I spent yesterday with a hire firm that rents survey equipment by the week to mapping offices. They want a six-rotor survey drone with a gimbal for a mapping camera, 100 a year. Every renter is a new pilot, so expect hard landings, lost loose parts and rough handling.

The camera is theirs: five lenses, 650 g, 12 V and 15 W, with a body of 98 x 78 mm, about 100 mm tall, and four M3 threads on a 58 mm circle underneath. It must stay level while the aircraft leans up to 25 degrees. They want 36 minutes in the air per charge. They already own chargers and lithium packs of 22.2 V and 16 Ah, each 195 x 88 x 52 mm and 1.9 kg, and want to keep using them.

One person lifts it out of the van, so take-off mass stays under 20 kg. It travels standing on its feet in a bay 1.0 m square and 0.6 m high, and flies from a landing mat 2.5 m square. Stowing it and changing packs must need no tools. A broken arm or leg must be exchanged at the depot with hand tools and no glue.

It works outdoors from -11 to 46 °C, in dust and spray from wet grass, but not in rain. Take a hard landing as three times its weight on two legs.

They will pay a price that leaves us about €9,000 for parts and labour, without camera and packs. We would build it in our own small machine shop. We can't cut carbon sheet, and the tooling money covers one small mould at most.

---

**What has to be lifted, and for how long**

I start with a working take-off mass of 17 kg, which is 167 N, or 27.8 N per rotor in hover. The mat sets the rotor circle. With motors 750 mm from the centre, neighbours are also 750 mm apart. A 698 mm propeller leaves 52 mm between discs and spans 1,500 + 698 = 2,198 mm over the tips.

Six such discs have 2.30 m², and ideal hover power is 167^1.5 / √(2 × 1.225 × 2.30) = 0.91 kW. I allow 1.9 kW from the battery, about half of it lost. Thirty-six minutes then takes 1,140 Wh. One of the firm's packs holds 355 Wh, so three are too few. Four give 1,421 Wh and land with a fifth left. Six would add 3.8 kg and pass 20 kg. Two in series and two in parallel give 44.4 V and 43 A in hover; all four in parallel would double that to 86 A.

Each motor takes 1,900 / 6 = 317 W at 2,400 rpm, so its torque can't exceed 1.26 N m. At the 20 kg limit that becomes 1.48 N m. I choose a 6215 outrunner rated at 1.5 N m and 3 N m peak, driving the propeller directly. At 3,800 rpm thrust rises to 27.8 × (3,800 / 2,400)² = 70 N, and that is my load for the arms.

**Getting two metres of rotor into a one-metre bay**

Plug-in arms would pack small, but renters lose and mix them, and each needs a power connector in the open. Swinging the outer arms sideways by a quarter turn leaves the motors 530 mm from the centre, over a metre across before counting pods. Folded up, the pods would stand about 850 mm high. Folded down, they fit. The hinge lies 374.5 mm out and 423.5 mm above the feet, and the pod reaches 413.5 mm from it, so it hangs 10 mm clear of the floor. With the blades swung up along the arms, the aircraft is about 0.88 m across and 533 mm high over the radio antennas.

The fold must be stiff in flight and have no loose parts. A pin and latch would put the bending through small clearances. I use a union nut instead: a sleeve, captive on the body side, bridges the hinge and draws two flat faces together on M42 x 1.5. At 5 N m by hand, with friction of 0.15, it pulls about 750 N. The arm tips about the faces' upper edge only above 750 N × 19.2 mm = 14 N m. Hover needs 27.8 N × 385 mm = 10.7 N m, which doesn't tip it, but a round face opens at its lower edge from about a quarter of the 14 N m. Full thrust needs 27 N m, so there the arm tips and sleeve and hinge pin take the rest. That can't stay, even for short bursts: no aircraft goes to a renter before the sleeve has a captive folding lever that draws it well past 27 N m / 19.2 mm = 1,400 N, and the joint has passed a fatigue test. To keep the lower edge shut as well, the pull must reach about 4 × 1,400 = 5,600 N, or the faces must grow. Even 1,400 N takes 5 × 1,400 / 750 = 9.3 N m, more than I can ask of every renter's bare hand on a 45 mm sleeve. An O-ring stops the sleeve running back, but only by friction, so before release a spring catch must lock it as well. Two polyurethane washers brake the falling arm.

**A body made from flat sheet**

A moulded carbon shell would be light, but its moulds exceed the tooling money. I build two decks of 2.5 mm phenolic laminate, 40 mm apart, with the arm stubs between them. Each stub sits in a split clamp at 111 mm and a socket at 231 mm. Full thrust gives 70 N × 519 mm = 36 N m at the socket, so the inner clamp holds 303 N. The 30 x 28 mm carbon tube sees 57 MPa. Arm tubes are bought cut and notched; a 3 mm pin in each notch clocks hinge and motor.

Phenolic is routed in our own shop and insulates, but it is much less stiff than carbon. The battery floor is therefore 2.5 mm 7075, because it hangs by its corners with 7.6 kg on it and the gimbal below.

For the hard landing, each of two legs takes 17 × 9.81 × 3 / 2 = 250 N. The feet stand wide, 580 x 354 mm, on legs leaning 25 degrees. At the mouth of its socket the 20 x 18 mm carbon tube sees 42 N m, or 157 MPa. A 3 mm 7075 plate under each leg's deck point spreads the moment into the arm socket, since the laminate alone would take it at four small screws.

**Packs, leads and heat**

Two packs are strapped into a brick with one plug, made up on the bench. Each brick slides on nylon rails between floor and deck, with 1 mm free in height. The plugs hang outside the door, where fingers reach them. Each string passes an 80 A slow fuse and one pole of an isolator plug, so pulling that plug cuts every drive. At the motors' peak I estimate 102 A a string for seconds; the connectors carry 110 A, and 180 A at peak.

Power wires run inside the arms, with loose turns in the stub as slack for the fold. Speed controllers sit on finned caps under the motors. The motors aren't sealed: air enters through holes in the pods, and the caps have drains. The compass goes down a rear leg, away from the battery leads.

**Holding the camera level**

Geared servos would add backlash and make the cables loop round each joint. Three direct-drive motors of 0.3 N m with hollow shafts avoid both. If the camera's weight were 10 mm off an axis, it would need only 0.06 N m. Pitch and roll each move 30 degrees either way. Eight silicone balls rated at 300 g carry about 1.6 kg, or 200 g each. They sit in compression, with hangers passing through the lower plate, so the gimbal can't fall if they tear.

**Making and mending a hundred a year**

Panels are routed, and metal plates laser-cut. Fittings are milled or turned from 6061, with 7075 for blade carriers. Skirts, rails and holders are printed in PA12, since none justifies a tool. The one mould makes the rubber feet.

The lower deck comes first with its legs, then stubs, upper deck, arms, power board, shelf, panels, batteries and gimbal. Propellers go on last, each by four screws. To change an arm, packs, lid and shelf come out, its plugs are pulled, clamp and collar are loosened, and it draws out whole. A leg leaves with its plate by four screws, two of them with nuts; the spare for one rear leg comes with its own compass, whose lead has to be drawn through to the flight controller.

**Check against the brief**

- Camera, 650 g: fits its four screws, and its 98 x 78 mm body the 156 mm ring; it draws 1.25 A and the gimbal 4.5 A of the 12 V regulator's 8 A; met.
- Level at 25 degrees of lean: 30 degrees of travel; met.
- 36 minutes: missed if a fifth of the charge is kept. My piece list adds up to 18.9 kg, not 17. At equal efficiency that means 2.2 kW and about 31 minutes with the same reserve. Cold packs will give less again. To win the 36 minutes back, 1.9 kg must come off, plus whatever the sleeves' levers and catches add, and I still have to find where without thinning arms or legs; as that leaves nothing spare, a timed hover must then confirm the 1.9 kW. If I can't find it, would the hire firm accept 31 minutes?
- Existing packs: four fit by voltage and nominal size, with 0.8 mm free in width and 1 mm in height; used packs swell, so theirs must be measured before the rails are fixed. Each pair needs a series link and our plug, so their leads are still to be checked, and their protection at 102 A. Their chargers take single packs, so the link must unplug; its connector isn't in the model yet.
- Under 20 kg: 18.9 kg leaves 1.1 kg, but levers and catches aren't counted; not shown until they are drawn and the aircraft is weighed.
- Bay: about 0.88 m and 533 mm; met, though the folded pods hang only 10 mm off its floor, and how far legs and feet give on the road must be worked out. Mat: 2,198 mm; met.
- Stowing and pack change without tools: pack change met, with door screws captive; stowing missed, as the captive sleeves still need their levers and catches. I have yet to work out a lever that folds flat, clear of the blade tips that pass 11.5 mm beyond the sleeve's end, and a catch that holds the sleeve at whatever angle it pulls tight. The model still has the sleeves without levers or catches, and is still the 18.9 kg aircraft, with none of the 1.9 kg taken off.
- Arm or leg exchanged without glue: met.
- -11 to 46 °C, dust and spray: to be tested; the open motors are the weak spot, and their bearings and windings still need sealing.
- Hard landing: leg tubes see 185 MPa at the 20 kg limit, which lengthwise carbon fibres stand several times over, but the lay-up must still be specified; leg plates, deck and bonded joints need a drop test.
- €9,000: not costed; parts and shop hours for 100 a year must be added up before release. Flat sheet, bought tubes, printed nylon and a single mould serve it.

design.py (build123d, millimetres) builds the pieces and their assembly, and ends with product, the parts list, where each made piece names the folder of its shop programs. Its other words: bodies: what moves as one, the first standing still; joins: how the copies of a body hold; joints: a tree, each at 0 in the pose drawn; stops: copies that meet at the end of a range; cables: drawn only; order: each copy with the way it comes from, and how far; show: about six seconds of the product at work; yearly: how many are made in a year; spec: the ratings, loads, sizes and flows of such a product; drives: what moves each axis; tools: tool points with their payload; balances: it walks, flies, swims or balances. Part 1 of 4:

FILE: design.py
"""Survey hexacopter: six folding arms, four splayed legs, and a five-lens mapping camera in a three-axis gimbal. The nose is toward -Y."""
import math

from build123d import *


# ---- Fasteners: clearance holes and heads
# Screws are stainless. Each machine screw has a nylon-insert nut, or thread lock where it ends in a tapped hole.
M3 = 3
M4 = 4
M3_CORE = 2.5
M3_CLEAR = 3.4
M4_CLEAR = 4.5
M3_SINK = 6.8
LEAD_IN = 0.4
PIN_PRESS = 0.02  # by which a dowel pin's hole is reamed small
GLUE_PLAY = 0.05  # by which a bonded pin's hole is reamed large
TAPPING_D = 2.9
TAPPING_PILOT = 2.4

# ---- Arms, measured outward from the centre
ARMS = 6
ARM_PITCH = 60
ARM_Z = 435  # arm axes above the feet
ROTOR_R = 750  # centre to motor axis
TUBE_D = 30
TUBE_WALL = 1
SOCKET_D = 34  # outside of every tube socket
SOCKET_BORE = 30.1  # leaves a glue line
SLIT = 2
SLIT_L = 15
COLLAR_W = 8
COLLAR_WALL = 2
EAR_W = 12  # across both ears of a collar
EAR_SCREW = 4.2  # pinch screw, from the collar's bore
EAR_L = 7.5
EAR_ROOT_R = 1.6
CLAMP_AT = 111
CLAMP_T = 8
CLAMP_W = 46
CLAMP_GAP = 1  # between the halves
CLAMP_BOLT = 19  # each side of the tube
KEY_D = 3  # a pin in each socket, which clocks the tube by a notch in its end
KEY_L = 8
KEY_IN = 3.5  # from the socket's floor
KEY_SUNK = 0.3  # under the faces on which the sleeve slides
NOTCH_W = 3.1
NOTCH_IN = 4  # from the tube's end to the centre of the notch's round
STUB_START = CLAMP_AT - NOTCH_IN  # the stub stops on the key of the root clamp
ROOT_AT = 231  # socket at the deck's point
ROOT_T = 10
ROOT_NECK = 23
ROOT_THREAD = 9

# ---- Fold, measured from the parting face
# The sleeve is a union nut: its lip catches the root's flange and its thread draws the head against the root, with about 750 N at 5 N m.
FOLD_AT = 365  # parting face, from the centre
FOLD_D = 39.2  # root's flange and head's nose, on which the sleeve slides
FOLD_CABLE_D = 15
FOLD_CABLE_Z = 5  # above the arm's axis
FOLD_RECESS_D = 17  # for the flange of a rubber liner
FOLD_RECESS = 1.2
LOCK_D = 42  # M42 x 1.5, anodised and given a dry PTFE film
LOCK_PITCH = 1.5
LOCK_CORE = 40.4  # crests of the sleeve's thread, which pass clear over the O-ring
LOCK_BORE = 39.4  # sleeve's guide, which squeezes the O-ring by a fifth
FOLD_ROOT_END = -54
FOLD_ROOT_FLOOR = -5
FLANGE_BACK = -16
THREAD_FROM = 18
THREAD_TO = 27
FOLD_HEAD_FLOOR = 19.5
FOLD_HEAD_END = 61
PIN_X = 9.5  # hinge pin
PIN_Z = -11.5  # under the arm's axis
PIN_D = 5
PIN_L = 24
TONGUE_W = 10
TONGUE_R = 6.5
HEEL = 7  # flat under the tongue, from the pin; the end of the fork lands on it at 90 degrees
HEEL_L = 5.5
FORK_W = 14
FORK_END = PIN_X + HEEL
FORK_TOP = PIN_Z + HEEL
FORK_R = 1.6
FORK_FLAT_Z = PIN_Z + 4  # flats round the ends of the pin
FORK_FLAT_R = 3.2
FORK_BEVEL = ((0, PIN_Z + 1), (5, PIN_Z - 9))  # lets the cheeks swing past the root's face
FORK_LEAD = 0.6  # each side of the fork's mouth, which rides up on the friction washers and squeezes them
FORK_LEAD_L = 1
BUSH_D = 7
BUSH_FLANGE_D = 12
BUSH_FLANGE = 0.75
BUSH_SPIGOT = 1  # carries the friction washer
BUSH_L = 4.8
BUSH_PRESS = 0.03
BUSH_PLAY = 0.05
FRICTION_T = 1.5  # squeezed to 1.25; the pair brakes the arm with 2 to 3 N m and keeps it folded
SLEEVE_D = 45
SLEEVE_LIP = 3
LIP_BORE = 34.3
SLEEVE_FROM = FLANGE_BACK - SLEEVE_LIP
SLEEVE_TO = 24.5
SLEEVE_THREAD = 8
SLEEVE_RUN_OUT = 1.5  # plain core between thread and lead-in
SLEEVE_LEAD_ANGLE = 15  # lead-in for the O-ring to ISO 3601-2
SLEEVE_LEAD_R = 2  # where it meets the guide
SLEEVE_TRAVEL = 25.5  # from locked to free: five turns on the thread, then it slides
O_RING_AT = -13.5
O_RING_BORE = 37  # the ring is fitted with silicone grease
O_RING_CORD = 1.5
O_RING_GROOVE = 2  # width
FOLD_ANGLE = 90

# ---- Pod, measured from where the motor axis crosses the arm axis
POD_D = 76
POD_WALL = 2
POD_BOTTOM = -18
POD_TOP = 19
POD_FLOOR = 1.5  # ceiling of the controller's bay
POD_SEAT = 4  # face that the motor stands on
POD_BLOCK_W = 35
POD_SHOULDER = -46  # where the neck begins
POD_END = -93
POD_COLLARS = (-88, -68)
POD_SLIT_L = 31
POD_SEAM = 0.5  # chamfer at the cap and under the motor
POD_BLEND_R = 6.5
POD_BAY_R = 3.2  # beside the screw bosses
POD_TUBE_FLOOR = -38
POD_CABLE_D = 13
POD_CABLE_Z = -6.5
PHASE_HOLE_AT = 29
VENT_D = 4
VENT_Z = 7
VENT_ANGLES = (-135, -115, 115, 135)
CAP_T = 4
CAP_CHAMFER = 2
CAP_CIRCLE = 64  # four M3
CAP_BOSS_R = 5.5
CAP_THREAD = 8
CAP_BORE = 6.5  # counterbore
CAP_WEB = 1.5  # left under the fins
DRAIN_D = 3
FIN_SLOT = 4
FIN_ROWS = ((6, 58), (12, 54), (18, 34), (24, 26))  # offset and length
ESC_SIZE = (40, 36, 9)
ESC_SCREW = 9
BULLET_D = 3.5  # plugs of the supply and phase leads, which pass every cable way of the arm
BULLET_L = 7
BULLET_SLEEVE = (5, 4)  # diameter and length
BULLET_Z = 5.5  # above the controller's base
BULLET_PITCH = 6

# ---- Motor: 6215 outrunner, in the pod's frame
MOTOR_D = 70
MOTOR_TOP = 37
MOTOR_CIRCLE = 34  # four M4
MOTOR_PILOT = 23
BASE_BOTTOM = 2
BASE_FLANGE_D = 42
BASE_FLANGE_TOP = 9.6
BASE_SHOULDER_D = 29
BASE_TOP = 29.6  # leaves 1 for the wave washer
STATOR_D = 62
STATOR_BORE = 26
STACK_FROM = 14  # underside of the laminations
STACK_L = 15
END_TURNS = 3
SLOTS = 24
MAGNETS = 28
AIR_GAP = 0.4
RING_FROM = 13  # steel ring that carries the magnets
RING_TO = 33
RING_BORE = 66.8
BELL_UNDER = 30.6
BELL_HUB_D = 30
BELL_ROOM_D = 63
BELL_ROOF = 34.5
BELL_CHAMFER = 2.5
BELL_WINDOWS = 6
WINDOW_FROM = 18
WINDOW_TO = 29
SPOKE_W = 6
WINDOW_R = 2.5
SHAFT_D = 8
JOURNAL_D = SHAFT_D - 0.01  # slides in the 698's inner rings (ISO 492), so that the wave washer loads them
SHAFT_HEAD_D = 10
SHAFT_HEAD = 2.5
SHAFT_END = -0.6
CLIP_D = 7
CLIP_T = 0.9
MOTOR_BEARING = (8, 11.5, 19, 6)  # 698: bore, inner ring, outside, width
MOTOR_BEARING_SEAT = 19.02  # leaves play for retaining compound
WAVE_WASHER = (11.4, 8.3, 0.25)  # outside, bore, sheet; it bears on the inner ring only
WAVE_H = 1.4  # free; about 20 N as fitted

# ---- Folding propeller, 27.5 x 9 inch, measured from the top of the bell
PROP_CIRCLE = 23  # four M3
PROP_AZIMUTH = -35
CARRIER_T = 3
CARRIER_D = 33
CARRIER_END_R = 11
CARRIER_BLEND_R = 8
BLADE_PIVOT = 24  # from the rotor axis
POST_D = 7  # a blade turns on it
POST_CHAMFER = 0.3
STOP_D = 13  # boss that stops the blades
POST_PLAY = 0.1  # over blade and washers: the cap's screws seat on the posts, and an O-ring sets the friction
BLADE_T = 5
BLADE_ROOT_R = 11
BLADE_ROOT_L = 32
BLADE_WASHER = 0.5
BLADE_WASHER_D = 20
BLADE_CAP_T = 3
BLADE_CAP_W = 9  # between the blades; the carrier's screws pass beside it
BLADE_CAP_BLEND_R = 3.5
POST_H = BLADE_T + 2 * BLADE_WASHER + POST_PLAY
BLADE_RING_BORE = 13  # O-ring of 90 Shore A under the lower washer
BLADE_RING_SEAT = 1.1  # depth of its groove
BLADE_ROWS = ((24, 17, 4, 0), (34, 21, 4.4, 3), (50, 34, 4.8, 14), (78, 52, 5, 19), (112, 60, 5, 15), (160, 56, 4.4, 11),
              (220, 45, 3.4, 8.5), (275, 33, 2.4, 7), (310, 21, 1.6, 6), (325, 9, 1, 6))  # from the pivot, chord, thickness, angle
BLADE_SWING = 180 - math.degrees(math.asin((BLADE_ROOT_R + STOP_D / 2) / BLADE_PIVOT))

LAMINATE = "phenolic laminate"
DECK_T = 2.5
PANEL_T = 1.5
DECK_GAP = 40  # between the plates
DECK_TIP = 239  # centre to point
DECK_TIP_W = 54
DECK_WAIST = 158  # centre to the hollow between two points
DECK_TIP_R = 6
DECK_WAIST_R = 60
DECK_LOW = ARM_Z - DECK_GAP / 2 - DECK_T
DECK_HIGH = ARM_Z + DECK_GAP / 2
DECK_TOP = DECK_HIGH + DECK_T
PILLAR_AT = 152
PILLAR_D = 7
PILLAR_THREAD = 9
HATCH_D = 150  # the power board lifts out through it
WAYS = ((-42, 42), (42, 42))  # cable ways through the shelf
WAY_D = 26
GROMMET_AT = (-116, 40)
GROMMET_HOLE = 19
PAYLOAD_WAY = (20, -107)  # in front of the packs
PAYLOAD_WAY_D = 15  # passes an XT30 plug
LINED_WAY_D = 10  # cable ways that take a sleeve grommet
LINER_L = 4
SKIRT_WALL = 1.5  # skirts close the deck between the root clamps against spray and tools
SKIRT_OUT = 134  # from the centre
SKIRT_W = 74
SKIRT_R = 7
LEAD_SKIRT_AT = 106.5  # the two flat ones, through which the battery leads enter
LEAD_SKIRT_T = 2.5
SKIRT_ANGLES = (90, 150, 210, 270)
LEAD_SKIRT_ANGLES = (-30, 30)
SKIRT_PEGS = [(SKIRT_OUT - 3, v) for v in (-8, 8)]
LEAD_SKIRT_PEGS = [(LEAD_SKIRT_AT - 1.5, v) for v in (-22, 22)]
PEG_D = 3
PEG_BOSS_D = 5

# ---- Legs
FOOT_X = 290
LEG_Y = 177
LEG_LEAN = 25  # sideways, from upright
LEG_D = 20
LEG_BORE = 20.1  # leaves a glue line
LEG_PLATE_L = 70  # leads a leg's moment into the root socket
LEG_PLATE_T = 3
LEG_PLATE_AT = DECK_TIP - LEG_PLATE_L / 2
LEG_PLATE_SCREW = 175  # inner pair, from the centre
LEG_HEAD_D = 7  # room in the deck for the heads of a leg socket's screws
LEG_Z = DECK_LOW - LEG_PLATE_T
LEG_X = FOOT_X - LEG_Z * math.tan(math.radians(LEG_LEAN))
LEG_L = LEG_Z / math.cos(math.radians(LEG_LEAN))
WEDGE_X = (-18, 14)  # block under the leg plate, from the leg's axis
WEDGE_W = 31
WEDGE_H = 16
WEDGE_R = 4
LEG_SOCKET_D = 24
LEG_SOCKET_END = 50
LEG_SCREWS = (21, 23)  # four M3
LEG_THREAD = 8.5
LEG_PIN_D = 3
LEG_PIN_AT = 38
LEG_WAY_D = 9  # for the compass's lead
LEG_PLATE_WAY_D = 11
COMPASS = (5, 11, 28)  # in the right rear leg, away from the battery leads
COMPASS_AT = 175  # below the leg's pin
STEM_D = 17.7  # the compass's stem, which the leg's pin clocks
STEM_T = 2.5
STEM_L = 200
STEM_HEAD = (8, 10)  # width and length
FOOT_H = 34
FOOT_TOP_D = 23
FOOT_SOLE_D = 30
FOOT_FLOOR = 10  # rubber under the tube

# ---- Boxes
BOX_W = 206
BOX_L = 232
FLOOR_Z = 297  # underside of the battery bay
ROOF_Z = 516  # top of the lid
POST = 8  # square corner posts
POST_THREAD = 8.5
SEAM = 0.2  # left at a panel's edge
POST_X = (BOX_W - POST) / 2 - PANEL_T
POST_Y = (BOX_L - POST) / 2 - PANEL_T
BAY_Z = FLOOR_Z + DECK_T
LID_Z = ROOF_Z - PANEL_T
BAY_H = DECK_LOW - BAY_Z
HOOD_H = LID_Z - DECK_TOP
SIDE_SCREW_IN = 15  # from the ends of a post
END_SCREW_IN = 21
COVER_L = 52
COVER_H = 8
COVER_WALL = 1.5
COVER_SCREWS = (170, 38)
COVER_BOSS_D = 7.6
COVER_PILOT_D = 1.7  # for a tapping screw 2.2
COVER_CLEAR = 2.5
COVER_WELL_D = 7  # over the lid's screws
COVER_Y = (COVER_L - BOX_L) / 2
GNSS_X = 58
GNSS_SIZE = (36, 36, 6)
WHIPS = ((-90, 7), (-90, -13))  # radio antennas on the lid
WHIP_D = 8
WHIP_H = 17
SMA_D = 6.35  # 1/4-36 bulkhead thread
ANTENNA_HOLE = 6.5
ISOLATOR_Y = -52
ISOLATOR_Z = 493
ISOLATOR_SIZE = (13, 39, 25)
ISOLATOR_MOUTH = 23  # from the middle of its screws
ISOLATOR_SCREW = 11.5
ISOLATOR_SLOT = (19, 9)  # for the socket's leads
PLUG_L = 17
PLUG_DEPTH = 7
LOUVRE_ROWS = 7
LOUVRE_PITCH = 12
LOUVRE = (4, 26)
VENT_MESH = (90, 36, 0.5)  # behind the louvres
BUTTON_Y = 82
BUTTON_HOLE = 8.4
HINGE_L = 160
HINGE_LEAF = 20
HINGE_SCREWS = (-74, 0, 74)
HINGE_SCREW_IN = 13
DOOR_T = 2.5
DOOR_SWING = 150  # to the stop of its hinge, clear of the gimbal
DOOR_SLOT = 4  # over the door
DOOR_IN = BOX_W / 2 - PANEL_T  # it shuts on the posts
DOOR_OUT = DOOR_IN + DOOR_T
LEAD_SLOT = (20, 338)  # width and foot of the door's slots for the packs' leads
DOOR_PAD = (14, 70, 5.5)  # squeezed to 4 against the packs
DOOR_PAD_AT = (80, 360)
FERRULE_D = 5.6  # of a captive screw, in the door
FERRULE_H = 6
CATCH_DEPTH = 4.5  # of the screw in its post
CATCH_TRAVEL = 5
HINGE_X = DOOR_OUT + 2
HINGE_Z = FLOOR_Z - 2

# ---- Battery bay
# Two packs are strapped and linked in series on the bench into a brick with one plug. It slides in through the door on four rails, up to their stops.
PACK = (195, 88, 52)  # 6S 16 Ah
BRICK_Y = 54
PAD = (191, 80, 5)  # between the packs of a brick, with its corner radius
PAD_T = 2
BRICK_H = 2 * PACK[2] + PAD_T
STRAP_W = 20
STRAP_T = 1.5
PULL_LOOP = 60
RAIL_BASE = 3
RAIL_LEDGE = 12
RAIL_PLAY = 0.4  # each side of a brick
RAIL_WALL = 2.5
RAIL_H = 11
RAIL_REAR = -101
RAIL_RAMP = 8  # lead-in
RAIL_BOSS_D = 7.6
RAIL_SCREWS = (140, PACK[1] + 2 * RAIL_PLAY + RAIL_BOSS_D)
HEAD_ROOM_D = 7.5  # round screw heads under the deck
PACK_Z = BAY_Z + RAIL_BASE
QS8 = (25, 13, 18)  # the aircraft's half of a brick's connector
QS8_FLANGE = (29, 17, 2)
QS8_PLUG_L = 22
QS8_PIN_D = 8
QS8_PITCH = 12
QS8_GRIP = 0.04  # by which the slit pins spring against the plug's contacts
HOLDER_X = 148  # the two plugs hang outside the door, with finger room all round
HOLDER_Y = 30
HOLDER_WALL = 2
HOLDER_H = 10
HOLDER_SCREW = 22  # each side of its middle
HOLDER_EAR_W = 10
HOLDER_EAR_T = 3
FUSE_HOLDER = (20, 50, 16)
FUSE_Y = 85
PAYLOAD_PLUG = (16, 6, 12)
PAYLOAD_FLANGE = (36, 8, 4)
PAYLOAD_SOCKET_SCREW = 13

# ---- Electronics
BOARD_SPACER = 5
BOARD_T = 1.6
BOARD_HOLE = 3.2
POWER_FLAT = 64.5  # centre to a side of the hexagon
POWER_HOLE_R = 62
POWER_CORNER = 8
OUTLET_AT = 56  # pins of an arm's XT60
XT60 = (8.2, 15.6, 16)
XT60_PITCH = 7.2
XT60_PIN_HOLE = 2.7
PLUS_AT = (0, 4)  # terminal
MINUS_AT = (0, 42)  # terminal
TERMINAL_PINS = 5  # a side
TERMINAL_PITCH = 2.54
TERMINAL_HOLE = 1.5
AUX_ANGLE = 30  # a row of four XT30: two avionics regulators, payload regulator, radio
AUX_OUT = 50
AUX_PITCH = 7.5
SENSE_AT = (-40, -12)  # JST GH to the flight controller
POWER_Z = DECK_LOW + DECK_T + BOARD_SPACER
SHELF = (176, 198)
SHELF_T = 2  # with its supports, puts the first mode above the blades' 127 Hz
SHELF_R = 14
SHELF_NUT_HOLE = 11  # over the clamp nuts
SHELF_SCREWS = (124, 136)
SHELF_WINDOW = (60, 22, 8)  # under the hub board
SHELF_Z = DECK_TOP + BOARD_SPACER
SHELF_TOP = SHELF_Z + SHELF_T
HUB = (84, 40)
HUB_Y = 78
HUB_SCREWS = (76, 32)
ESC_PLUGS = [(11 * k - 27.5, -13) for k in range(ARMS)]
HUB_PLUGS = {"autopilot": (0, 2), "payload": (17, 14), "payload power": (27, 4.5), "supply": (36, 4.5), "button": (-5, 14)}
HUB_Z = SHELF_TOP + BOARD_SPACER
AUTOPILOT = (44, 76, 22)
AUTOPILOT_PAD = 3
RECEIVER = (60, 40, 14)
RECEIVER_AT = (0, -74)
RADIO = (36, 58, 16)
RADIO_AT = (-62, -14)
REGULATOR = (24, 36, 12)
REGULATORS_AT = ((72, -42), (72, -2), (72, 38))
MODULE_SCREW = 12  # two M3, each side of a module's middle

# ---- Gimbal
# The lower plate hangs from the floor on four spacers. The upper plate rests on the balls, and carries the gimbal by four hangers
# that pass through the lower one: the balls are in compression, and the gimbal cannot fall if they fail.
PAYLOAD_SCREWS = (162, 88)
PAYLOAD_SPACER = 35
HANGER = 30
HANGER_STUD = 6
SPACER_THREAD = 9
SWAY_D = 16  # room round a spacer or hanger in the plate that it passes
DAMPER_PLATE = 176
DAMPER_PLATE_T = 2
DAMPER_NOTCH = (102, 72)  # in the front and rear edges
DAMPER_X = 66
DAMPER_PITCH = 44
DAMPERS_A_ROW = 4
DAMPER_GAP = 24  # between the plates
DAMPER_D = 28
DAMPER_NECK = 11
LOWER_PLATE_Z = FLOOR_Z - PAYLOAD_SPACER - DAMPER_PLATE_T
UPPER_PLATE_Z = LOWER_PLATE_Z + DAMPER_PLATE_T + DAMPER_GAP
MOUNT_FLANGE_D = 88
MOUNT_FLANGE = 4
MOUNT_D = 46
MOUNT_WALL = 1.5
MOUNT_H = 28
MOUNT_FLOOR = 4
MOUNT_CIRCLE = 76
MOUNT_WAY_Z = 14
TORQUER_D = 46  # gimbal motors
TORQUER_L = 24
TORQUER_CIRCLE = 20  # four M3 at each end
TORQUER_BORE = 8
TORQUER_PILOT = 1.5  # spigot at each end, which enters the reamed cable way
YAW_TOP = UPPER_PLATE_Z - HANGER - MOUNT_H
YAW_FOOT = YAW_TOP - TORQUER_L
GIMBAL_Z = 106  # pitch and roll axes
YAW_RANGE = 90
TILT_RANGE = 30
RING_FLATS = 168  # across the octagon
RING_WALL = 6
RING_H = 7
RING_CORNER = 30
PAD_W = 26  # lugs of the ring
PAD_H = 20
BLOCK_T = 6
BLOCK_W = 48  # between the cheeks
BLOCK_THREAD = 7
CHEEK_T = 2.5
PIVOT_GAP = 4
SPACER_L = 6  # between a pivot bearing and what it carries
SPACER_D = 7
SPACER_BORE = 4.2
MOTOR_BLOCK_H = 40
MOTOR_BLOCK_SCREW = 15
PIVOT_BLOCK_H = 26
PIVOT_BLOCK_SCREW = 8
MOTOR_BLOCK_X = RING_FLATS / 2 + TORQUER_L
PIVOT_BLOCK_X = -RING_FLATS / 2 - PIVOT_GAP
CHEEK_OUT = ((-99, -16), (-99, 62), (-62, 100), (72, 100), (118, 52), (118, -22))  # about the pitch axis
CHEEK_IN = ((101, -22), (101, 36), (58, 84), (-54, 84), (-85.5, 52), (-85.5, -16))
CHEEK_BEND_R = 16
CHEEK_END_R = 5
DRIVER = (40, BLOCK_W, 13)  # gimbal controller
DRIVER_AT = (80, 69)
DRIVER_TILT = 47
DRIVER_SCREW = 13
PIVOT_BEARING = (4, 5.6, 9, 4)  # 684
PIVOT_SEAT_D = 9.02  # for retaining compound
PIVOT_LIP_D = 7.8
TRAY_Y = -10  # forward, to balance the roll motor
TRAY_D = 132
TRAY_WALL = 1.5
TRAY_RIM = -8  # heights from the roll axis
TRAY_KNEE = -16  # where the cone begins
TRAY_BOTTOM = -40
TRAY_EAR_W = 26
TRAY_EAR_OUT = 64
TRAY_EAR_T = 6
TRAY_EAR_TOP = 11
TRAY_NOTCH = (42, 20)  # in the rim, about each ear
NADIR_D = 36
OBLIQUE_D = 20
CAMERA_CIRCLE = 58
CAMERA_BODY = (98, 78)
CAMERA_TOP = 33
CAMERA_TOWER = (34, 34)
CAMERA_TOWER_TOP = 62
SENSOR = (22, 18, 7)  # the gimbal's inertial sensor, on the tray's front ear
SENSOR_SCREW = 3  # each side of its middle
SENSOR_THREAD = 6

BASE = (Align.CENTER, Align.CENTER, Align.MIN)
HANGING = (Align.CENTER, Align.CENTER, Align.MAX)


def polar(radius, angle):
    return radius * math.cos(math.radians(angle)), radius * math.sin(math.radians(angle))


def circle_of(diameter, count=4, start=45):
    return [polar(diameter / 2, start + 360 * k / count) for k in range(count)]


def corners(width, length, x=0, y=0):
    return [(x + i * width / 2, y + j * length / 2) for i in (-1, 1) for j in (-1, 1)]


def turned(points, angles):
    return [tuple(Vector(*p).rotate(Axis.Z, angle))[:2] for angle in angles for p in points]


def round_deck(*points):
    """The same (outward, sideways) points at each of the six arms."""
    return turned(points, range(0, 360, ARM_PITCH))


def half_section(profile, plane=Plane.XZ):
    """The face that a turned piece is revolved from, of (radius, place along the axis) corners."""
    with BuildSketch(plane) as section:
        Polygon(*profile, align=None)
    return section.sketch


def discs(diameter, points, plane=Plane.XY):
    with BuildSketch(plane) as pattern:
        with Locations(*points):
            Circle(diameter / 2)
    return pattern.sketch


def slit(end, plane, length=SLIT_L):
    """The slit that lets a tube socket close, running in from its end."""
    with BuildSketch(plane) as cut:
        with Locations((end, 0)):
            SlotOverall(2 * length, SLIT)
    return cut.sketch


CLAMP_HOLES = round_deck((CLAMP_AT, -CLAMP_BOLT), (CLAMP_AT, CLAMP_BOLT))
ROOT_HOLES = round_deck((ROOT_AT, -CLAMP_BOLT), (ROOT_AT, CLAMP_BOLT))
PILLARS = circle_of(2 * PILLAR_AT, ARMS, ARM_PITCH / 2)
POSTS = corners(2 * POST_X, 2 * POST_Y)
LEG_HOLES = corners(*LEG_SCREWS, LEG_X, LEG_Y)  # of the right rear leg
POWER_HOLES = circle_of(2 * POWER_HOLE_R, ARMS, ARM_PITCH / 2)
LEG_ARMS = (1, 2, 4, 5)  # counted from 0
LEG_PLATE_HOLES = [p for k, p in enumerate(round_deck((LEG_PLATE_SCREW, -CLAMP_BOLT), (LEG_PLATE_SCREW, CLAMP_BOLT))) if k // 2 in LEG_ARMS]
PEG_HOLES = turned(SKIRT_PEGS, SKIRT_ANGLES) + turned(LEAD_SKIRT_PEGS, LEAD_SKIRT_ANGLES)
BRICKS = [(0, -BRICK_Y), (0, BRICK_Y)]
RAIL_HOLES = [p for x, y in BRICKS for p in corners(*RAIL_SCREWS, x, y)]
HOLDERS = [(HOLDER_X, -HOLDER_Y), (HOLDER_X, HOLDER_Y)]
HOLDER_HOLES = [(x + s * HOLDER_SCREW, y) for x, y in HOLDERS for s in (-1, 1)]
QS8_POLES = [(s * QS8_PITCH / 2, 0) for s in (-1, 1)]
AUX_PLUGS = turned([(AUX_OUT, (k - 1.5) * AUX_PITCH) for k in range(4)], [AUX_ANGLE])
FUSE_HOLES = corners(2 * MODULE_SCREW, 2 * FUSE_Y)
PAYLOAD_SOCKET_HOLES = [(PAYLOAD_WAY[0] + s * PAYLOAD_SOCKET_SCREW, PAYLOAD_WAY[1]) for s in (-1, 1)]
HUB_HOLES = corners(*HUB_SCREWS, 0, HUB_Y)
MODULE_HOLES = [(x, y + s * MODULE_SCREW) for x, y in (RECEIVER_AT, RADIO_AT, *REGULATORS_AT) for s in (-1, 1)]
DAMPERS = [(i * DAMPER_X, (j - (DAMPERS_A_ROW - 1) / 2) * DAMPER_PITCH) for i in (-1, 1) for j in range(DAMPERS_A_ROW)]
PAYLOAD_HOLES = corners(*PAYLOAD_SCREWS)
HANGERS = circle_of(MOUNT_CIRCLE)
TORQUER_HOLES = circle_of(TORQUER_CIRCLE)
SENSOR_HOLES = [(s * SENSOR_SCREW, TRAY_EAR_T / 2 - TRAY_EAR_OUT) for s in (-1, 1)]
COVER_HOLES = corners(*COVER_SCREWS)
LOWER_SIDE_HOLES = corners(2 * POST_Y, BAY_H - 2 * SIDE_SCREW_IN)
LOWER_END_HOLES = corners(2 * POST_X, BAY_H - 2 * END_SCREW_IN)
UPPER_SIDE_HOLES = corners(2 * POST_Y, HOOD_H - 2 * SIDE_SCREW_IN)
UPPER_END_HOLES = [(-POST_X, 0), (POST_X, 0)]
BAY_MID, HOOD_MID = BAY_Z + BAY_H / 2, DECK_TOP + HOOD_H / 2
DRIVER_HOLES = [(DRIVER_AT[0] + x, DRIVER_AT[1] + z) for x, z in (polar(s * DRIVER_SCREW, -DRIVER_TILT) for s in (-1, 1))]
CHEEK_HOLES = [*((s * MOTOR_BLOCK_SCREW, YAW_FOOT - BLOCK_T / 2 - GIMBAL_Z) for s in (-1, 1)),
               *((MOTOR_BLOCK_X + BLOCK_T / 2, s * MOTOR_BLOCK_SCREW) for s in (-1, 1)),
               *((PIVOT_BLOCK_X - BLOCK_T / 2, s * PIVOT_BLOCK_SCREW) for s in (-1, 1)), *DRIVER_HOLES]


# ======== Deck and boxes

def deck_outline():
    """Six points for the arms, hollow between them, with the holes that both decks share."""
    with BuildSketch() as deck:
        Polygon(*round_deck((DECK_TIP, -DECK_TIP_W / 2), (DECK_TIP, DECK_TIP_W / 2), polar(DECK_WAIST, ARM_PITCH / 2)), align=None)
        fillet([v for v in deck.vertices() if Vector(v).length < DECK_TIP], DECK_WAIST_R)
        fillet([v for v in deck.vertices() if Vector(v).length > DECK_TIP], DECK_TIP_R)
        with Locations(*CLAMP_HOLES, *ROOT_HOLES, *PILLARS, *POSTS, *PEG_HOLES):
            Circle(M3_CLEAR / 2, mode=Mode.SUBTRACT)
    return deck.sketch


def make_lower_deck():
    with BuildPart() as deck:
        extrude(deck_outline(), DECK_T)
        extrude(discs(M3_CLEAR, LEG_PLATE_HOLES + POWER_HOLES + HOLDER_HOLES + FUSE_HOLES + RAIL_HOLES), DECK_T, mode=Mode.SUBTRACT)
        extrude(discs(NOTCH_W, round_deck((CLAMP_AT, 0))), DECK_T, mode=Mode.SUBTRACT)
        extrude(discs(LEG_HEAD_D, [p for x, y in LEG_HOLES for p in corners(2 * x, 2 * y)]), DECK_T, mode=Mode.SUBTRACT)
        with BuildSketch():
            with Locations(*HOLDERS):
                RectangleRounded(QS8[0] + 2 * SEAM, QS8[1] + 2 * SEAM, 2)
            with Locations(PAYLOAD_WAY):
                Circle(PAYLOAD_WAY_D / 2)
            with Locations((LEG_X, LEG_Y)):
                Circle(LINED_WAY_D / 2)
        extrude(amount=DECK_T, mode=Mode.SUBTRACT)
    return deck.part


def make_upper_deck():
    with BuildPart() as deck:
        extrude(deck_outline(), DECK_T)
        extrude(discs(M3_CLEAR, corners(*SHELF_SCREWS)), DECK_T, mode=Mode.SUBTRACT)
        extrude(discs(GROMMET_HOLE, [GROMMET_AT]), DECK_T, mode=Mode.SUBTRACT)
        extrude(discs(HATCH_D, [(0, 0)]), DECK_T, mode=Mode.SUBTRACT)
    return deck.part


def skirt(wall, pegs):
    """A wall from one root clamp to the next, about the line between their arms, with pegs into both decks."""
    with BuildPart() as piece:
        with BuildSketch():
            add(wall)
            with Locations(*pegs):
                Circle(PEG_BOSS_D / 2)
            with PolarLocations(CLAMP_AT, ARMS, ARM_PITCH / 2):
                Rectangle(CLAMP_T, CLAMP_W + 2 * SEAM, mode=Mode.SUBTRACT)
        extrude(amount=DECK_GAP - SEAM)
        extrude(discs(PEG_D, pegs, Plane.XY.offset(SEAM - DECK_T)), DECK_GAP + 2 * DECK_T - 3 * SEAM)
    return piece.part


def make_deck_skirt():
    with BuildSketch() as wall:
        RectangleRounded(2 * SKIRT_OUT, SKIRT_W, SKIRT_R)
        offset(wall.sketch, -SKIRT_WALL, mode=Mode.SUBTRACT)
        split(bisect_by=Plane.YZ.offset(LEAD_SKIRT_AT), keep=Keep.TOP)
    return skirt(wall.sketch, SKIRT_PEGS)


def make_lead_skirt():
    with BuildSketch() as wall:
        with Locations((LEAD_SKIRT_AT, 0)):
            Rectangle(LEAD_SKIRT_T, SKIRT_W)
    with BuildPart() as piece:
        add(skirt(wall.sketch, LEAD_SKIRT_PEGS))
        extrude(discs(GROMMET_HOLE, [(0, DECK_GAP / 2)], Plane.YZ), SKIRT_OUT, mode=Mode.SUBTRACT)
    return piece.part


def make_deck_pillar():
    with BuildPart() as pillar:
        Cylinder(PILLAR_D / 2, DECK_GAP, align=BASE)
        chamfer(pillar.edges().filter_by(GeomType.CIRCLE), LEAD_IN)
        with Locations((0, 0, 0), (0, 0, DECK_GAP - PILLAR_THREAD)):
            Cylinder(M3 / 2, PILLAR_THREAD, align=BASE, mode=Mode.SUBTRACT)
        Cylinder(M3_CORE / 2, DECK_GAP, align=BASE, mode=Mode.SUBTRACT)
    return pillar.part


def make_root_clamp():
    """One half; the tube's axis is Y, and the half stands above it."""
    with BuildPart() as clamp:
        with BuildSketch(Plane.XZ):
            with Locations((0, CLAMP_GAP / 2)):
                Rectangle(CLAMP_W, (DECK_GAP - CLAMP_GAP) / 2, align=(Align.CENTER, Align.MIN))
            Circle(TUBE_D / 2, mode=Mode.SUBTRACT)
        extrude(amount=CLAMP_T / 2, both=True)
        extrude(discs(M3_CLEAR, [(-CLAMP_BOLT, 0), (CLAMP_BOLT, 0)]), DECK_GAP, mode=Mode.SUBTRACT)
        extrude(discs(KEY_D + GLUE_PLAY, [(0, 0)]), DECK_GAP, mode=Mode.SUBTRACT)
    return clamp.part


def make_root_socket():
    """Stands between the decks at each point; the stub runs through it along X."""
    with BuildPart() as socket:
        with BuildSketch(Plane.YZ):
            RectangleRounded(CLAMP_W, DECK_GAP, 1)
        extrude(amount=ROOT_T / 2, both=True)
        extrude(discs(SOCKET_D, [(0, 0)], Plane.YZ), ROOT_T / 2 + ROOT_NECK)
        extrude(discs(SOCKET_BORE, [(0, 0)], Plane.YZ), 2 * ROOT_NECK, both=True, mode=Mode.SUBTRACT)
        chamfer(socket.faces().sort_by(Axis.X)[-1].inner_wires()[0].edges(), LEAD_IN)
        extrude(slit(ROOT_T / 2 + ROOT_NECK, Plane.XY), -DECK_GAP, mode=Mode.SUBTRACT)
        for side in (Plane.XY, Plane.XY.rotated((180, 0, 0))):
            extrude(discs(M3, [(0, -CLAMP_BOLT), (0, CLAMP_BOLT)], side.offset(DECK_GAP / 2)), -ROOT_THREAD, mode=Mode.SUBTRACT)
        extrude(discs(M3_CORE, [(0, -CLAMP_BOLT), (0, CLAMP_BOLT)]), DECK_GAP, both=True, mode=Mode.SUBTRACT)
    return socket.part


def post(height, side_holes, end_holes):
    """A corner post about its middle, tapped at both ends and across for the panels."""
    with BuildPart() as bar:
        Box(POST, POST, height)
        for way in (-1, 1):
            extrude(discs(M3, [(0, 0)], Plane.XY.offset(way * height / 2)), -way * POST_THREAD, mode=Mode.SUBTRACT)
            extrude(discs(M3_CORE, [(0, 0)], Plane.XY.offset(way * height / 2)), -way * (POST_THREAD + 2), mode=Mode.SUBTRACT)
        extrude(discs(M3, {(0, z) for _, z in side_holes}, Plane.YZ), POST, both=True, mode=Mode.SUBTRACT)
        extrude(discs(M3, {(0, z) for _, z in end_holes}, Plane.XZ), POST, both=True, mode=Mode.SUBTRACT)
    return bar.part


def make_lower_post():
    return post(BAY_H, LOWER_SIDE_HOLES, LOWER_END_HOLES)


def make_upper_post():
    return post(HOOD_H, UPPER_SIDE_HOLES, UPPER_END_HOLES)


def panel_outline(width, height, holes):
    with BuildSketch() as outline:
        RectangleRounded(width, height, 1)
        with Locations(*holes):
            Circle(M3_CLEAR / 2, mode=Mode.SUBTRACT)
    return outline.sketch


SIDE_PANEL_L = BOX_L - 2 * PANEL_T - 2 * SEAM


def make_bay_side():
    with BuildPart() as panel:
        extrude(panel_outline(BOX_L, BAY_H - 2 * SEAM, LOWER_SIDE_HOLES), PANEL_T)
    return panel.part


def make_bay_end():
    with BuildPart() as panel:
        extrude(panel_outline(2 * (DOOR_IN - SEAM), BAY_H - 2 * SEAM, LOWER_END_HOLES), PANEL_T)
    return panel.part


DOOR_HINGE_HOLES = [(x, HINGE_Z + HINGE_SCREW_IN - BAY_MID) for x in HINGE_SCREWS]
DOOR_CATCHES = [(y, z) for y, z in LOWER_SIDE_HOLES if z > 0]


def make_battery_door():
    """The right side of the bay; it stops short of the deck, where the bay breathes, and swings past the packs' leads and plugs."""
    with BuildPart() as door:
        with BuildSketch():
            with Locations((0, (SEAM - DOOR_SLOT) / 2)):
                RectangleRounded(BOX_L, BAY_H - DOOR_SLOT - SEAM, 1)
            with Locations(*DOOR_HINGE_HOLES):
                Circle(M3_CLEAR / 2, mode=Mode.SUBTRACT)
            with Locations(*DOOR_CATCHES):
                Circle(FERRULE_D / 2, mode=Mode.SUBTRACT)
            with Locations(*[(y, BAY_H / 2) for _, y in HOLDERS]):
                SlotOverall(2 * (DECK_LOW - LEAD_SLOT[1]), LEAD_SLOT[0], rotation=90, mode=Mode.SUBTRACT)
        extrude(amount=DOOR_T)
    return door.part


def make_door_pad():
    with BuildPart() as pad:
        with BuildSketch():
            RectangleRounded(*DOOR_PAD[:2], 3)
        extrude(amount=DOOR_PAD[2])
    return pad.part


FLOOR_HINGE_HOLES = [(HINGE_X - HINGE_SCREW_IN, y) for y in HINGE_SCREWS]


def make_bay_floor():
    """Metal, as it hangs by its corners with the packs on it and the gimbal under it."""
    with BuildPart() as floor:
        extrude(panel_outline(BOX_W, BOX_L, POSTS + RAIL_HOLES + PAYLOAD_SOCKET_HOLES), DECK_T)
        extrude(discs(M3, FLOOR_HINGE_HOLES), DECK_T, mode=Mode.SUBTRACT)
        with Locations(*[(x, y, DECK_T) for x, y in PAYLOAD_HOLES]):
            CounterSinkHole(M3_CLEAR / 2, M3_SINK / 2, counter_sink_angle=90)
        with BuildSketch():
            with Locations(PAYLOAD_WAY):
                RectangleRounded(PAYLOAD_PLUG[0] + 1.5, PAYLOAD_PLUG[1] + 1.5, 1.6)
        extrude(amount=DECK_T, mode=Mode.SUBTRACT)
    return floor.part


def make_pack_rail(hand):
    """Guides one edge of a brick along X, up to the stop at its far end; the same pair, turned over, hangs under the deck."""
    front, fence = PACK[0] / 2, PACK[1] / 2 + RAIL_PLAY
    edge, back = fence - RAIL_LEDGE, fence + RAIL_WALL
    screws = [(x, y) for x, y in corners(*RAIL_SCREWS) if y > 0]
    heads = [p for x, y in (CLAMP_HOLES[2], FUSE_HOLES[3]) for p in corners(2 * x, 2 * (y - BRICK_Y))]
    with BuildPart() as rail:
        with BuildSketch():
            Polygon((RAIL_REAR, edge), (front, edge), (front, back), (RAIL_REAR, back), align=None)
            with Locations(*screws):
                Circle(RAIL_BOSS_D / 2 - SEAM)
            with Locations(*heads):
                Circle(HEAD_ROOM_D / 2, mode=Mode.SUBTRACT)
        extrude(amount=RAIL_H)
        with BuildSketch(Plane.XY.offset(RAIL_BASE)):
            Polygon((-front, 0), (front, 0), (front, fence + RAIL_WALL / 2), (front - RAIL_RAMP, fence), (-front, fence), align=None)
        extrude(amount=RAIL_H, mode=Mode.SUBTRACT)
        with BuildSketch(Plane.XZ):
            Polygon((front - RAIL_RAMP, RAIL_BASE), (front, RAIL_BASE / 2), (front, RAIL_BASE), align=None)
        extrude(amount=-fence, mode=Mode.SUBTRACT)
        extrude(discs(TAPPING_PILOT, screws), RAIL_H, mode=Mode.SUBTRACT)
        if hand < 0:
            mirror(about=Plane.XZ, mode=Mode.REPLACE)
    return rail.part


def make_battery_pad():
    with BuildPart() as pad:
        with BuildSketch():
            RectangleRounded(*PAD)
        extrude(amount=PAD_T)
    return pad.part


def make_hood_end():
    with BuildPart() as panel:
        extrude(panel_outline(BOX_W, HOOD_H - 2 * SEAM, UPPER_END_HOLES), PANEL_T)
    return panel.part


ISOLATOR_HOLES = [(ISOLATOR_Y + s * ISOLATOR_SCREW, ISOLATOR_Z - HOOD_MID) for s in (-1, 1)]


def make_hood_plug_side():
    with BuildPart() as panel:
        extrude(panel_outline(SIDE_PANEL_L, HOOD_H - 2 * SEAM, UPPER_SIDE_HOLES + ISOLATOR_HOLES), PANEL_T)
        with BuildSketch():
            with Locations((ISOLATOR_Y, ISOLATOR_Z - HOOD_MID)):
                SlotOverall(*ISOLATOR_SLOT, rotation=90)
        extrude(amount=PANEL_T, mode=Mode.SUBTRACT)
    return panel.part


def make_hood_vent_side():
    with BuildPart() as panel:
        extrude(panel_outline(SIDE_PANEL_L, HOOD_H - 2 * SEAM, UPPER_SIDE_HOLES), PANEL_T)
        with BuildSketch():
            with GridLocations(LOUVRE_PITCH, 0, LOUVRE_ROWS, 1):
                SlotOverall(LOUVRE[1], LOUVRE[0], rotation=90)
            with Locations((BUTTON_Y, 0)):
                Circle(BUTTON_HOLE / 2)
        extrude(amount=PANEL_T, mode=Mode.SUBTRACT)
    return panel.part


def make_lid():
    with BuildPart() as lid:
        extrude(panel_outline(BOX_W, BOX_L, POSTS), PANEL_T)
        extrude(discs(COVER_CLEAR, [(x, y + COVER_Y) for x, y in COVER_HOLES]), PANEL_T, mode=Mode.SUBTRACT)
        extrude(discs(ANTENNA_HOLE, [*WHIPS, (-GNSS_X, COVER_Y), (GNSS_X, COVER_Y)]), PANEL_T, mode=Mode.SUBTRACT)
    return lid.part


def make_antenna_cover():
    """The raised strip at the nose, over the two satellite antennas."""
    wells = [(x, -POST_Y - COVER_Y) for x in (-POST_X, POST_X)]
    with BuildPart() as cover:
        with BuildSketch():
            RectangleRounded(BOX_W, COVER_L, 2)
        extrude(amount=COVER_H)
        chamfer(cover.faces().sort_by(Axis.Z)[-1].edges(), 0.8)
        with BuildSketch():
            RectangleRounded(BOX_W - 2 * COVER_WALL, COVER_L - 2 * COVER_WALL, 1)
            with Locations(*COVER_HOLES):
                Circle(COVER_BOSS_D / 2, mode=Mode.SUBTRACT)
            with Locations(*wells):
                Rectangle(COVER_WELL_D + 4, COVER_WELL_D + 4, mode=Mode.SUBTRACT)
        extrude(amount=COVER_H - COVER_WALL, mode=Mode.SUBTRACT)
        extrude(discs(COVER_PILOT_D, COVER_HOLES), COVER_H - COVER_WALL, mode=Mode.SUBTRACT)
        extrude(discs(COVER_WELL_D, wells), COVER_H, mode=Mode.SUBTRACT)
    return cover.part


def make_shelf():
    with BuildPart() as shelf:
        with BuildSketch():
            RectangleRounded(*SHELF, SHELF_R)
            with Locations((0, HUB_Y)):
                RectangleRounded(*SHELF_WINDOW, mode=Mode.SUBTRACT)
        extrude(amount=SHELF_T)
        extrude(discs(M3_CLEAR, corners(*SHELF_SCREWS) + HUB_HOLES + MODULE_HOLES), SHELF_T, mode=Mode.SUBTRACT)
        extrude(discs(WAY_D, WAYS), SHELF_T, mode=Mode.SUBTRACT)
        extrude(discs(SHELF_NUT_HOLE, [p for p in CLAMP_HOLES if abs(p[0]) < SHELF[0] / 2 and abs(p[1]) < SHELF[1] / 2]), SHELF_T, mode=Mode.SUBTRACT)
    return shelf.part


def make_socket_holder():
    """Clamps the flange of a string's socket on the lower deck."""
    with BuildPart() as holder:
        with BuildSketch():
            RectangleRounded(QS8_FLANGE[0] + 2 * HOLDER_WALL, QS8_FLANGE[1] + 2 * HOLDER_WALL, 3)
        extrude(amount=HOLDER_H)
        with BuildSketch():
            SlotCenterToCenter(2 * HOLDER_SCREW, HOLDER_EAR_W)
        extrude(amount=HOLDER_EAR_T)
        for (length, width, _), height in ((QS8, HOLDER_H), (QS8_FLANGE, QS8_FLANGE[2])):
            with BuildSketch():
                RectangleRounded(length + 3 * SEAM, width + 3 * SEAM, 2)
            extrude(amount=height, mode=Mode.SUBTRACT)
        extrude(discs(M3_CLEAR, [(-HOLDER_SCREW, 0), (HOLDER_SCREW, 0)]), HOLDER_H, mode=Mode.SUBTRACT)
    return holder.part


def ring(outside, bore, length):
    with BuildPart() as plain:
        with BuildSketch():
            Circle(outside / 2)
            Circle(bore / 2, mode=Mode.SUBTRACT)
        extrude(amount=length)
    return plain.part


def make_spacer():
    return ring(SPACER_D, SPACER_BORE, SPACER_L)


def make_power_board():
    with BuildPart() as board:
        with BuildSketch() as outline:
            RegularPolygon(POWER_FLAT, ARMS, major_radius=False, rotation=ARM_PITCH / 2)
            fillet(outline.vertices(), POWER_CORNER)
        extrude(amount=BOARD_T)
        extrude(discs(BOARD_HOLE, POWER_HOLES), BOARD_T, mode=Mode.SUBTRACT)
        extrude(discs(XT60_PIN_HOLE, round_deck((OUTLET_AT, -XT60_PITCH / 2), (OUTLET_AT, XT60_PITCH / 2))), BOARD_T, mode=Mode.SUBTRACT)
        with BuildSketch():
            with Locations(PLUS_AT, MINUS_AT):
                with GridLocations(TERMINAL_PITCH, TERMINAL_PITCH, TERMINAL_PINS, TERMINAL_PINS):
                    Circle(TERMINAL_HOLE / 2)
        extrude(amount=BOARD_T, mode=Mode.SUBTRACT)
    return board.part


def make_hub_board():
    with BuildPart() as board:
        with BuildSketch():
            RectangleRounded(*HUB, 3)
        extrude(amount=BOARD_T)
        extrude(discs(BOARD_HOLE, corners(*HUB_SCREWS)), BOARD_T, mode=Mode.SUBTRACT)
    return board.part


# ======== Arms and legs

def make_arm_collar():
    """A pinch collar about Z, with its ears toward +X."""
    screw_at = [(SOCKET_D / 2 + EAR_SCREW, 0)]
    with BuildPart() as collar:
        with BuildSketch() as outline:
            Circle(SOCKET_D / 2 + COLLAR_WALL)
            RectangleRounded(SOCKET_D / 2 + EAR_L, EAR_W, 1, align=(Align.MIN, Align.CENTER))
            fillet([v for v in outline.vertices() if abs(abs(v.Y) - EAR_W / 2) < 0.01 and v.X < SOCKET_D / 2 + COLLAR_WALL], EAR_ROOT_R)
            Circle(SOCKET_D / 2, mode=Mode.SUBTRACT)
            Rectangle(SOCKET_D, SLIT, align=(Align.MIN, Align.CENTER), mode=Mode.SUBTRACT)
        extrude(amount=COLLAR_W / 2, both=True)
        extrude(discs(M3_CLEAR, screw_at, Plane.XZ), EAR_W / 2, mode=Mode.SUBTRACT)
        extrude(discs(M3, screw_at, Plane.XZ), -EAR_W / 2, mode=Mode.SUBTRACT)
    return collar.part


FOLD_ROOT_OUTSIDE = [(SOCKET_D / 2 - LEAD_IN, FOLD_ROOT_END), (SOCKET_D / 2, FOLD_ROOT_END + LEAD_IN), (SOCKET_D / 2, FLANGE_BACK),
                     (FOLD_D / 2 - LEAD_IN, FLANGE_BACK), (FOLD_D / 2, FLANGE_BACK + LEAD_IN), (FOLD_D / 2, 0)]
FOLD_ROOT_INSIDE = [(SOCKET_BORE / 2 + LEAD_IN, FOLD_ROOT_END), (SOCKET_BORE / 2, FOLD_ROOT_END + LEAD_IN), (SOCKET_BORE / 2, FOLD_ROOT_FLOOR),
                    (0, FOLD_ROOT_FLOOR), (0, 0)]
ROOT_KEY_X, HEAD_KEY_X, POD_KEY_X = FOLD_ROOT_FLOOR - KEY_IN, FOLD_HEAD_FLOOR + KEY_IN, POD_TUBE_FLOOR - KEY_IN

def make_fold_root():
    """Body side of the fold, along X: tube socket, the flange that the sleeve pulls on, with its O-ring, and the hinge tongue."""
    with BuildPart() as root:
        revolve(half_section(FOLD_ROOT_OUTSIDE + FOLD_ROOT_INSIDE[::-1], Plane.YX), Axis.X)
        with BuildSketch(Plane.YZ.offset(O_RING_AT)):
            Circle(FOLD_D)
            Circle(O_RING_BORE / 2, mode=Mode.SUBTRACT)
        extrude(amount=O_RING_GROOVE / 2, both=True, mode=Mode.SUBTRACT)
        with BuildSketch(Plane.XZ):
            Polygon((0, PIN_Z - HEEL), (HEEL_L, PIN_Z - HEEL), (PIN_X, PIN_Z - TONGUE_R), (PIN_X, PIN_Z + TONGUE_R), (0, PIN_Z + TONGUE_R),
                    align=None)
            with Locations((PIN_X, PIN_Z)):
                Circle(TONGUE_R)
                Circle(BUSH_D / 2, mode=Mode.SUBTRACT)
        extrude(amount=TONGUE_W / 2, both=True)
        chamfer([e for e in root.edges().filter_by(GeomType.CIRCLE) if abs(e.radius - BUSH_D / 2) < 0.01], LEAD_IN)
        with Locations(Location((0, 0, FOLD_CABLE_Z), (0, 90, 0))):
            CounterBoreHole(FOLD_CABLE_D / 2, FOLD_RECESS_D / 2, FOLD_RECESS, -FOLD_ROOT_FLOOR)
        extrude(discs(KEY_D + GLUE_PLAY, [(ROOT_KEY_X, 0)]), -FOLD_D, mode=Mode.SUBTRACT)
        extrude(slit(FOLD_ROOT_END, Plane.XZ), -SOCKET_D, mode=Mode.SUBTRACT)
    return root.part


FOLD_HEAD_OUTSIDE = [(FOLD_D / 2 - LEAD_IN, 0), (FOLD_D / 2, LEAD_IN), (FOLD_D / 2, THREAD_FROM - (LOCK_D - FOLD_D) / 2),
                     (LOCK_D / 2, THREAD_FROM), (LOCK_D / 2, THREAD_TO), (SOCKET_D / 2, THREAD_TO + (LOCK_D - SOCKET_D) / 2),
                     (SOCKET_D / 2, FOLD_HEAD_END - LEAD_IN), (SOCKET_D / 2 - LEAD_IN, FOLD_HEAD_END)]
FOLD_HEAD_INSIDE = [(SOCKET_BORE / 2 + LEAD_IN, FOLD_HEAD_END), (SOCKET_BORE / 2, FOLD_HEAD_END - LEAD_IN), (SOCKET_BORE / 2, FOLD_HEAD_FLOOR),
                    (0, FOLD_HEAD_FLOOR), (0, 0)]


def make_fold_head():
    """Arm side of the fold, along X: hinge fork, the thread that the sleeve draws on, and tube socket."""
    with BuildPart() as head:
        revolve(half_section(FOLD_HEAD_OUTSIDE + FOLD_HEAD_INSIDE, Plane.YX), Axis.X)
        with BuildSketch(Plane.XY.offset(FORK_TOP)):
            RectangleRounded(2 * FORK_END, FORK_W, FORK_R)
        extrude(amount=-FOLD_D, mode=Mode.SUBTRACT)
        with BuildSketch(Plane.XY.offset(FORK_FLAT_Z)):
            with GridLocations(0, PIN_L + FOLD_D / 2, 1, 2):
                RectangleRounded(2 * FORK_END, FOLD_D / 2, FORK_FLAT_R)
        extrude(amount=-FOLD_D, mode=Mode.SUBTRACT)
        with BuildSketch(Plane.XZ):
            Polygon(*FORK_BEVEL, (0, FORK_BEVEL[1][1]), align=None)
            with Locations((PIN_X, PIN_Z)):
                Circle((PIN_D + GLUE_PLAY) / 2)
        extrude(amount=FOLD_D, both=True, mode=Mode.SUBTRACT)
        for side in (-1, 1):
            cheek = head.faces().filter_by(Plane.XZ).sort_by_distance((PIN_X, side * FORK_W / 2, PIN_Z))[0]
            chamfer(cheek.edges().filter_by(GeomType.LINE).sort_by(Axis.X)[:2], FORK_LEAD_L, FORK_LEAD, reference=cheek)
        with Locations(Location((0, 0, FOLD_CABLE_Z), (0, -90, 0))):
            CounterBoreHole(FOLD_CABLE_D / 2, FOLD_RECESS_D / 2, FOLD_RECESS, FOLD_HEAD_FLOOR)
        extrude(discs(KEY_D + GLUE_PLAY, [(HEAD_KEY_X, 0)]), FOLD_D, mode=Mode.SUBTRACT)
        extrude(slit(FOLD_HEAD_END, Plane.XY), -SOCKET_D, mode=Mode.SUBTRACT)
    return head.part


SLEEVE_OUTSIDE = [(SLEEVE_D / 2 - 2, SLEEVE_FROM), (SLEEVE_D / 2, SLEEVE_FROM + 2), (SLEEVE_D / 2, SLEEVE_TO)]
SLEEVE_LEAD_FROM = SLEEVE_TO - SLEEVE_THREAD - SLEEVE_RUN_OUT
SLEEVE_LEAD_TO = SLEEVE_LEAD_FROM - (LOCK_CORE - LOCK_BORE) / 2 / math.tan(math.radians(SLEEVE_LEAD_ANGLE))
SLEEVE_INSIDE = [(LOCK_D / 2, SLEEVE_TO), (LOCK_D / 2, SLEEVE_TO - SLEEVE_THREAD), (LOCK_CORE / 2, SLEEVE_TO - SLEEVE_THREAD),
                 (LOCK_CORE / 2, SLEEVE_LEAD_FROM), (LOCK_BORE / 2, SLEEVE_LEAD_TO), (LOCK_BORE / 2, FLANGE_BACK), (LIP_BORE / 2, FLANGE_BACK),
                 (LIP_BORE / 2, SLEEVE_FROM)]


def make_lock_sleeve():
    """A union nut, captive between the root's flange and its collar: it bridges the hinge and screws on to the head."""
    with BuildPart() as sleeve:
        revolve(half_section(SLEEVE_OUTSIDE + SLEEVE_INSIDE, Plane.YX), Axis.X)
        fillet([e for e in sleeve.edges().filter_by(GeomType.CIRCLE) if abs(e.arc_center.X - SLEEVE_LEAD_TO) < 0.01], SLEEVE_LEAD_R)
    return sleeve.part


BUSH_BORE, BUSH_SEAT_R, BUSH_END = PIN_D + BUSH_PLAY, (BUSH_D + BUSH_PRESS) / 2, -BUSH_FLANGE - BUSH_SPIGOT
BUSH_OUTSIDE = [(BUSH_D / 2 - 0.3, BUSH_L), (BUSH_SEAT_R, BUSH_L - LEAD_IN), (BUSH_SEAT_R, 0), (BUSH_FLANGE_D / 2, 0),
                (BUSH_FLANGE_D / 2, -BUSH_FLANGE), (BUSH_D / 2, -BUSH_FLANGE), (BUSH_D / 2, BUSH_END)]


def make_hinge_bush():
    with BuildPart() as bush:
        revolve(half_section(BUSH_OUTSIDE + [(BUSH_BORE / 2, BUSH_END), (BUSH_BORE / 2, BUSH_L)]), Axis.Z)
    return bush.part


def make_pod():
    """The motor stands in the upper cup, the speed controller lies in the lower one, and the neck takes the arm tube from -X."""
    room = POD_D / 2 - POD_WALL
    with BuildPart() as pod:
        with BuildSketch(Plane.XY.offset(POD_BOTTOM)) as outline:
            Circle(POD_D / 2)
            Rectangle(-POD_SHOULDER, POD_BLOCK_W, align=(Align.MAX, Align.CENTER))
            fillet([v for v in outline.vertices() if POD_SHOULDER + 1 < v.X < 0], POD_BLEND_R)
        extrude(amount=POD_TOP - POD_BOTTOM)
        chamfer(pod.edges().group_by(Axis.Z)[0] + pod.edges().group_by(Axis.Z)[-1], POD_SEAM)
        extrude(discs(SOCKET_D, [(0, 0)], Plane.YZ.offset(POD_SHOULDER)), POD_END - POD_SHOULDER)
        extrude(discs(SOCKET_BORE, [(0, 0)], Plane.YZ.offset(POD_END)), POD_TUBE_FLOOR - POD_END, mode=Mode.SUBTRACT)
        chamfer(pod.faces().sort_by(Axis.X)[0].edges(), LEAD_IN)
        extrude(discs(2 * room, [(0, 0)], Plane.XY.offset(POD_SEAT)), POD_TOP, mode=Mode.SUBTRACT)
        with BuildSketch(Plane.XY.offset(POD_BOTTOM)) as bay:
            Circle(room)
            with PolarLocations(room - 2, 4, 45):
                Circle(CAP_BOSS_R, mode=Mode.SUBTRACT)
            fillet([v for v in bay.vertices() if abs(v.Y) > 1], POD_BAY_R)
        extrude(amount=POD_FLOOR - POD_BOTTOM, mode=Mode.SUBTRACT)
        with BuildSketch():
            Circle(MOTOR_PILOT / 2)
            with PolarLocations(MOTOR_CIRCLE / 2, 4, 45):
                Circle(M4_CLEAR / 2)
            with Locations((PHASE_HOLE_AT, 0)):
                Circle(LINED_WAY_D / 2)
        extrude(amount=POD_SEAT, mode=Mode.SUBTRACT)
        extrude(discs(M3, circle_of(CAP_CIRCLE), Plane.XY.offset(POD_BOTTOM)), CAP_THREAD, mode=Mode.SUBTRACT)
        extrude(discs(M3_CORE, circle_of(CAP_CIRCLE), Plane.XY.offset(POD_BOTTOM)), CAP_THREAD + 2, mode=Mode.SUBTRACT)
        extrude(discs(POD_CABLE_D, [(0, POD_CABLE_Z)], Plane.YZ.offset(POD_TUBE_FLOOR)), 2 * POD_WALL, mode=Mode.SUBTRACT)
        extrude(discs(KEY_D + GLUE_PLAY, [(POD_KEY_X, 0)]), POD_TOP, mode=Mode.SUBTRACT)
        extrude(slit(POD_END, Plane.XY, POD_SLIT_L), POD_BOTTOM, mode=Mode.SUBTRACT)
        with Locations(*[Location((*polar(POD_D / 2, a), VENT_Z), (0, 0, a)) for a in VENT_ANGLES]):
            Cylinder(VENT_D / 2, 4 * POD_WALL, rotation=(0, 90, 0), mode=Mode.SUBTRACT)
    return pod.part


CAP_HOLES = [*circle_of(CAP_CIRCLE), (-ESC_SCREW, 0), (ESC_SCREW, 0)]
DRAINS = [(-PHASE_HOLE_AT, 0), (PHASE_HOLE_AT, 0)]


def make_pod_cap():
    """Shuts the pod and cools the speed controller; the finned outside is up."""
    with BuildPart() as cap:
        Cylinder(POD_D / 2, CAP_T, align=BASE)
        chamfer(cap.faces().sort_by(Axis.Z)[-1].edges(), CAP_CHAMFER)
        with BuildSketch(Plane.XY.offset(CAP_WEB)):
            for offset, length in FIN_ROWS:
                with Locations((0, -offset - 1), (0, offset + 1)):
                    SlotOverall(length, FIN_SLOT)
        extrude(amount=CAP_T, mode=Mode.SUBTRACT)
        with Locations(*[(x, y, CAP_T) for x, y in CAP_HOLES]):
            CounterBoreHole(M3_CLEAR / 2, CAP_BORE / 2, CAP_T / 2)
        extrude(discs(DRAIN_D, DRAINS), CAP_T, mode=Mode.SUBTRACT)
    return cap.part


def make_leg_plate():
    """Lies under a point of the deck, with X along the arm; it is turned over for the legs of the other hand."""
    axis, *leg_holes = [(x - LEG_PLATE_AT, y) for x, y in turned([(LEG_X, LEG_Y), *LEG_HOLES], [-ARM_PITCH])]
    with BuildPart() as plate:
        with BuildSketch():
            RectangleRounded(LEG_PLATE_L, DECK_TIP_W, DECK_TIP_R)
            with Locations(*leg_holes, *[(x - LEG_PLATE_AT, s * CLAMP_BOLT) for x in (LEG_PLATE_SCREW, ROOT_AT) for s in (-1, 1)]):
                Circle(M3_CLEAR / 2, mode=Mode.SUBTRACT)
            with Locations(axis):
                Circle(LEG_PLATE_WAY_D / 2, mode=Mode.SUBTRACT)
        extrude(amount=LEG_PLATE_T)
    return plate.part
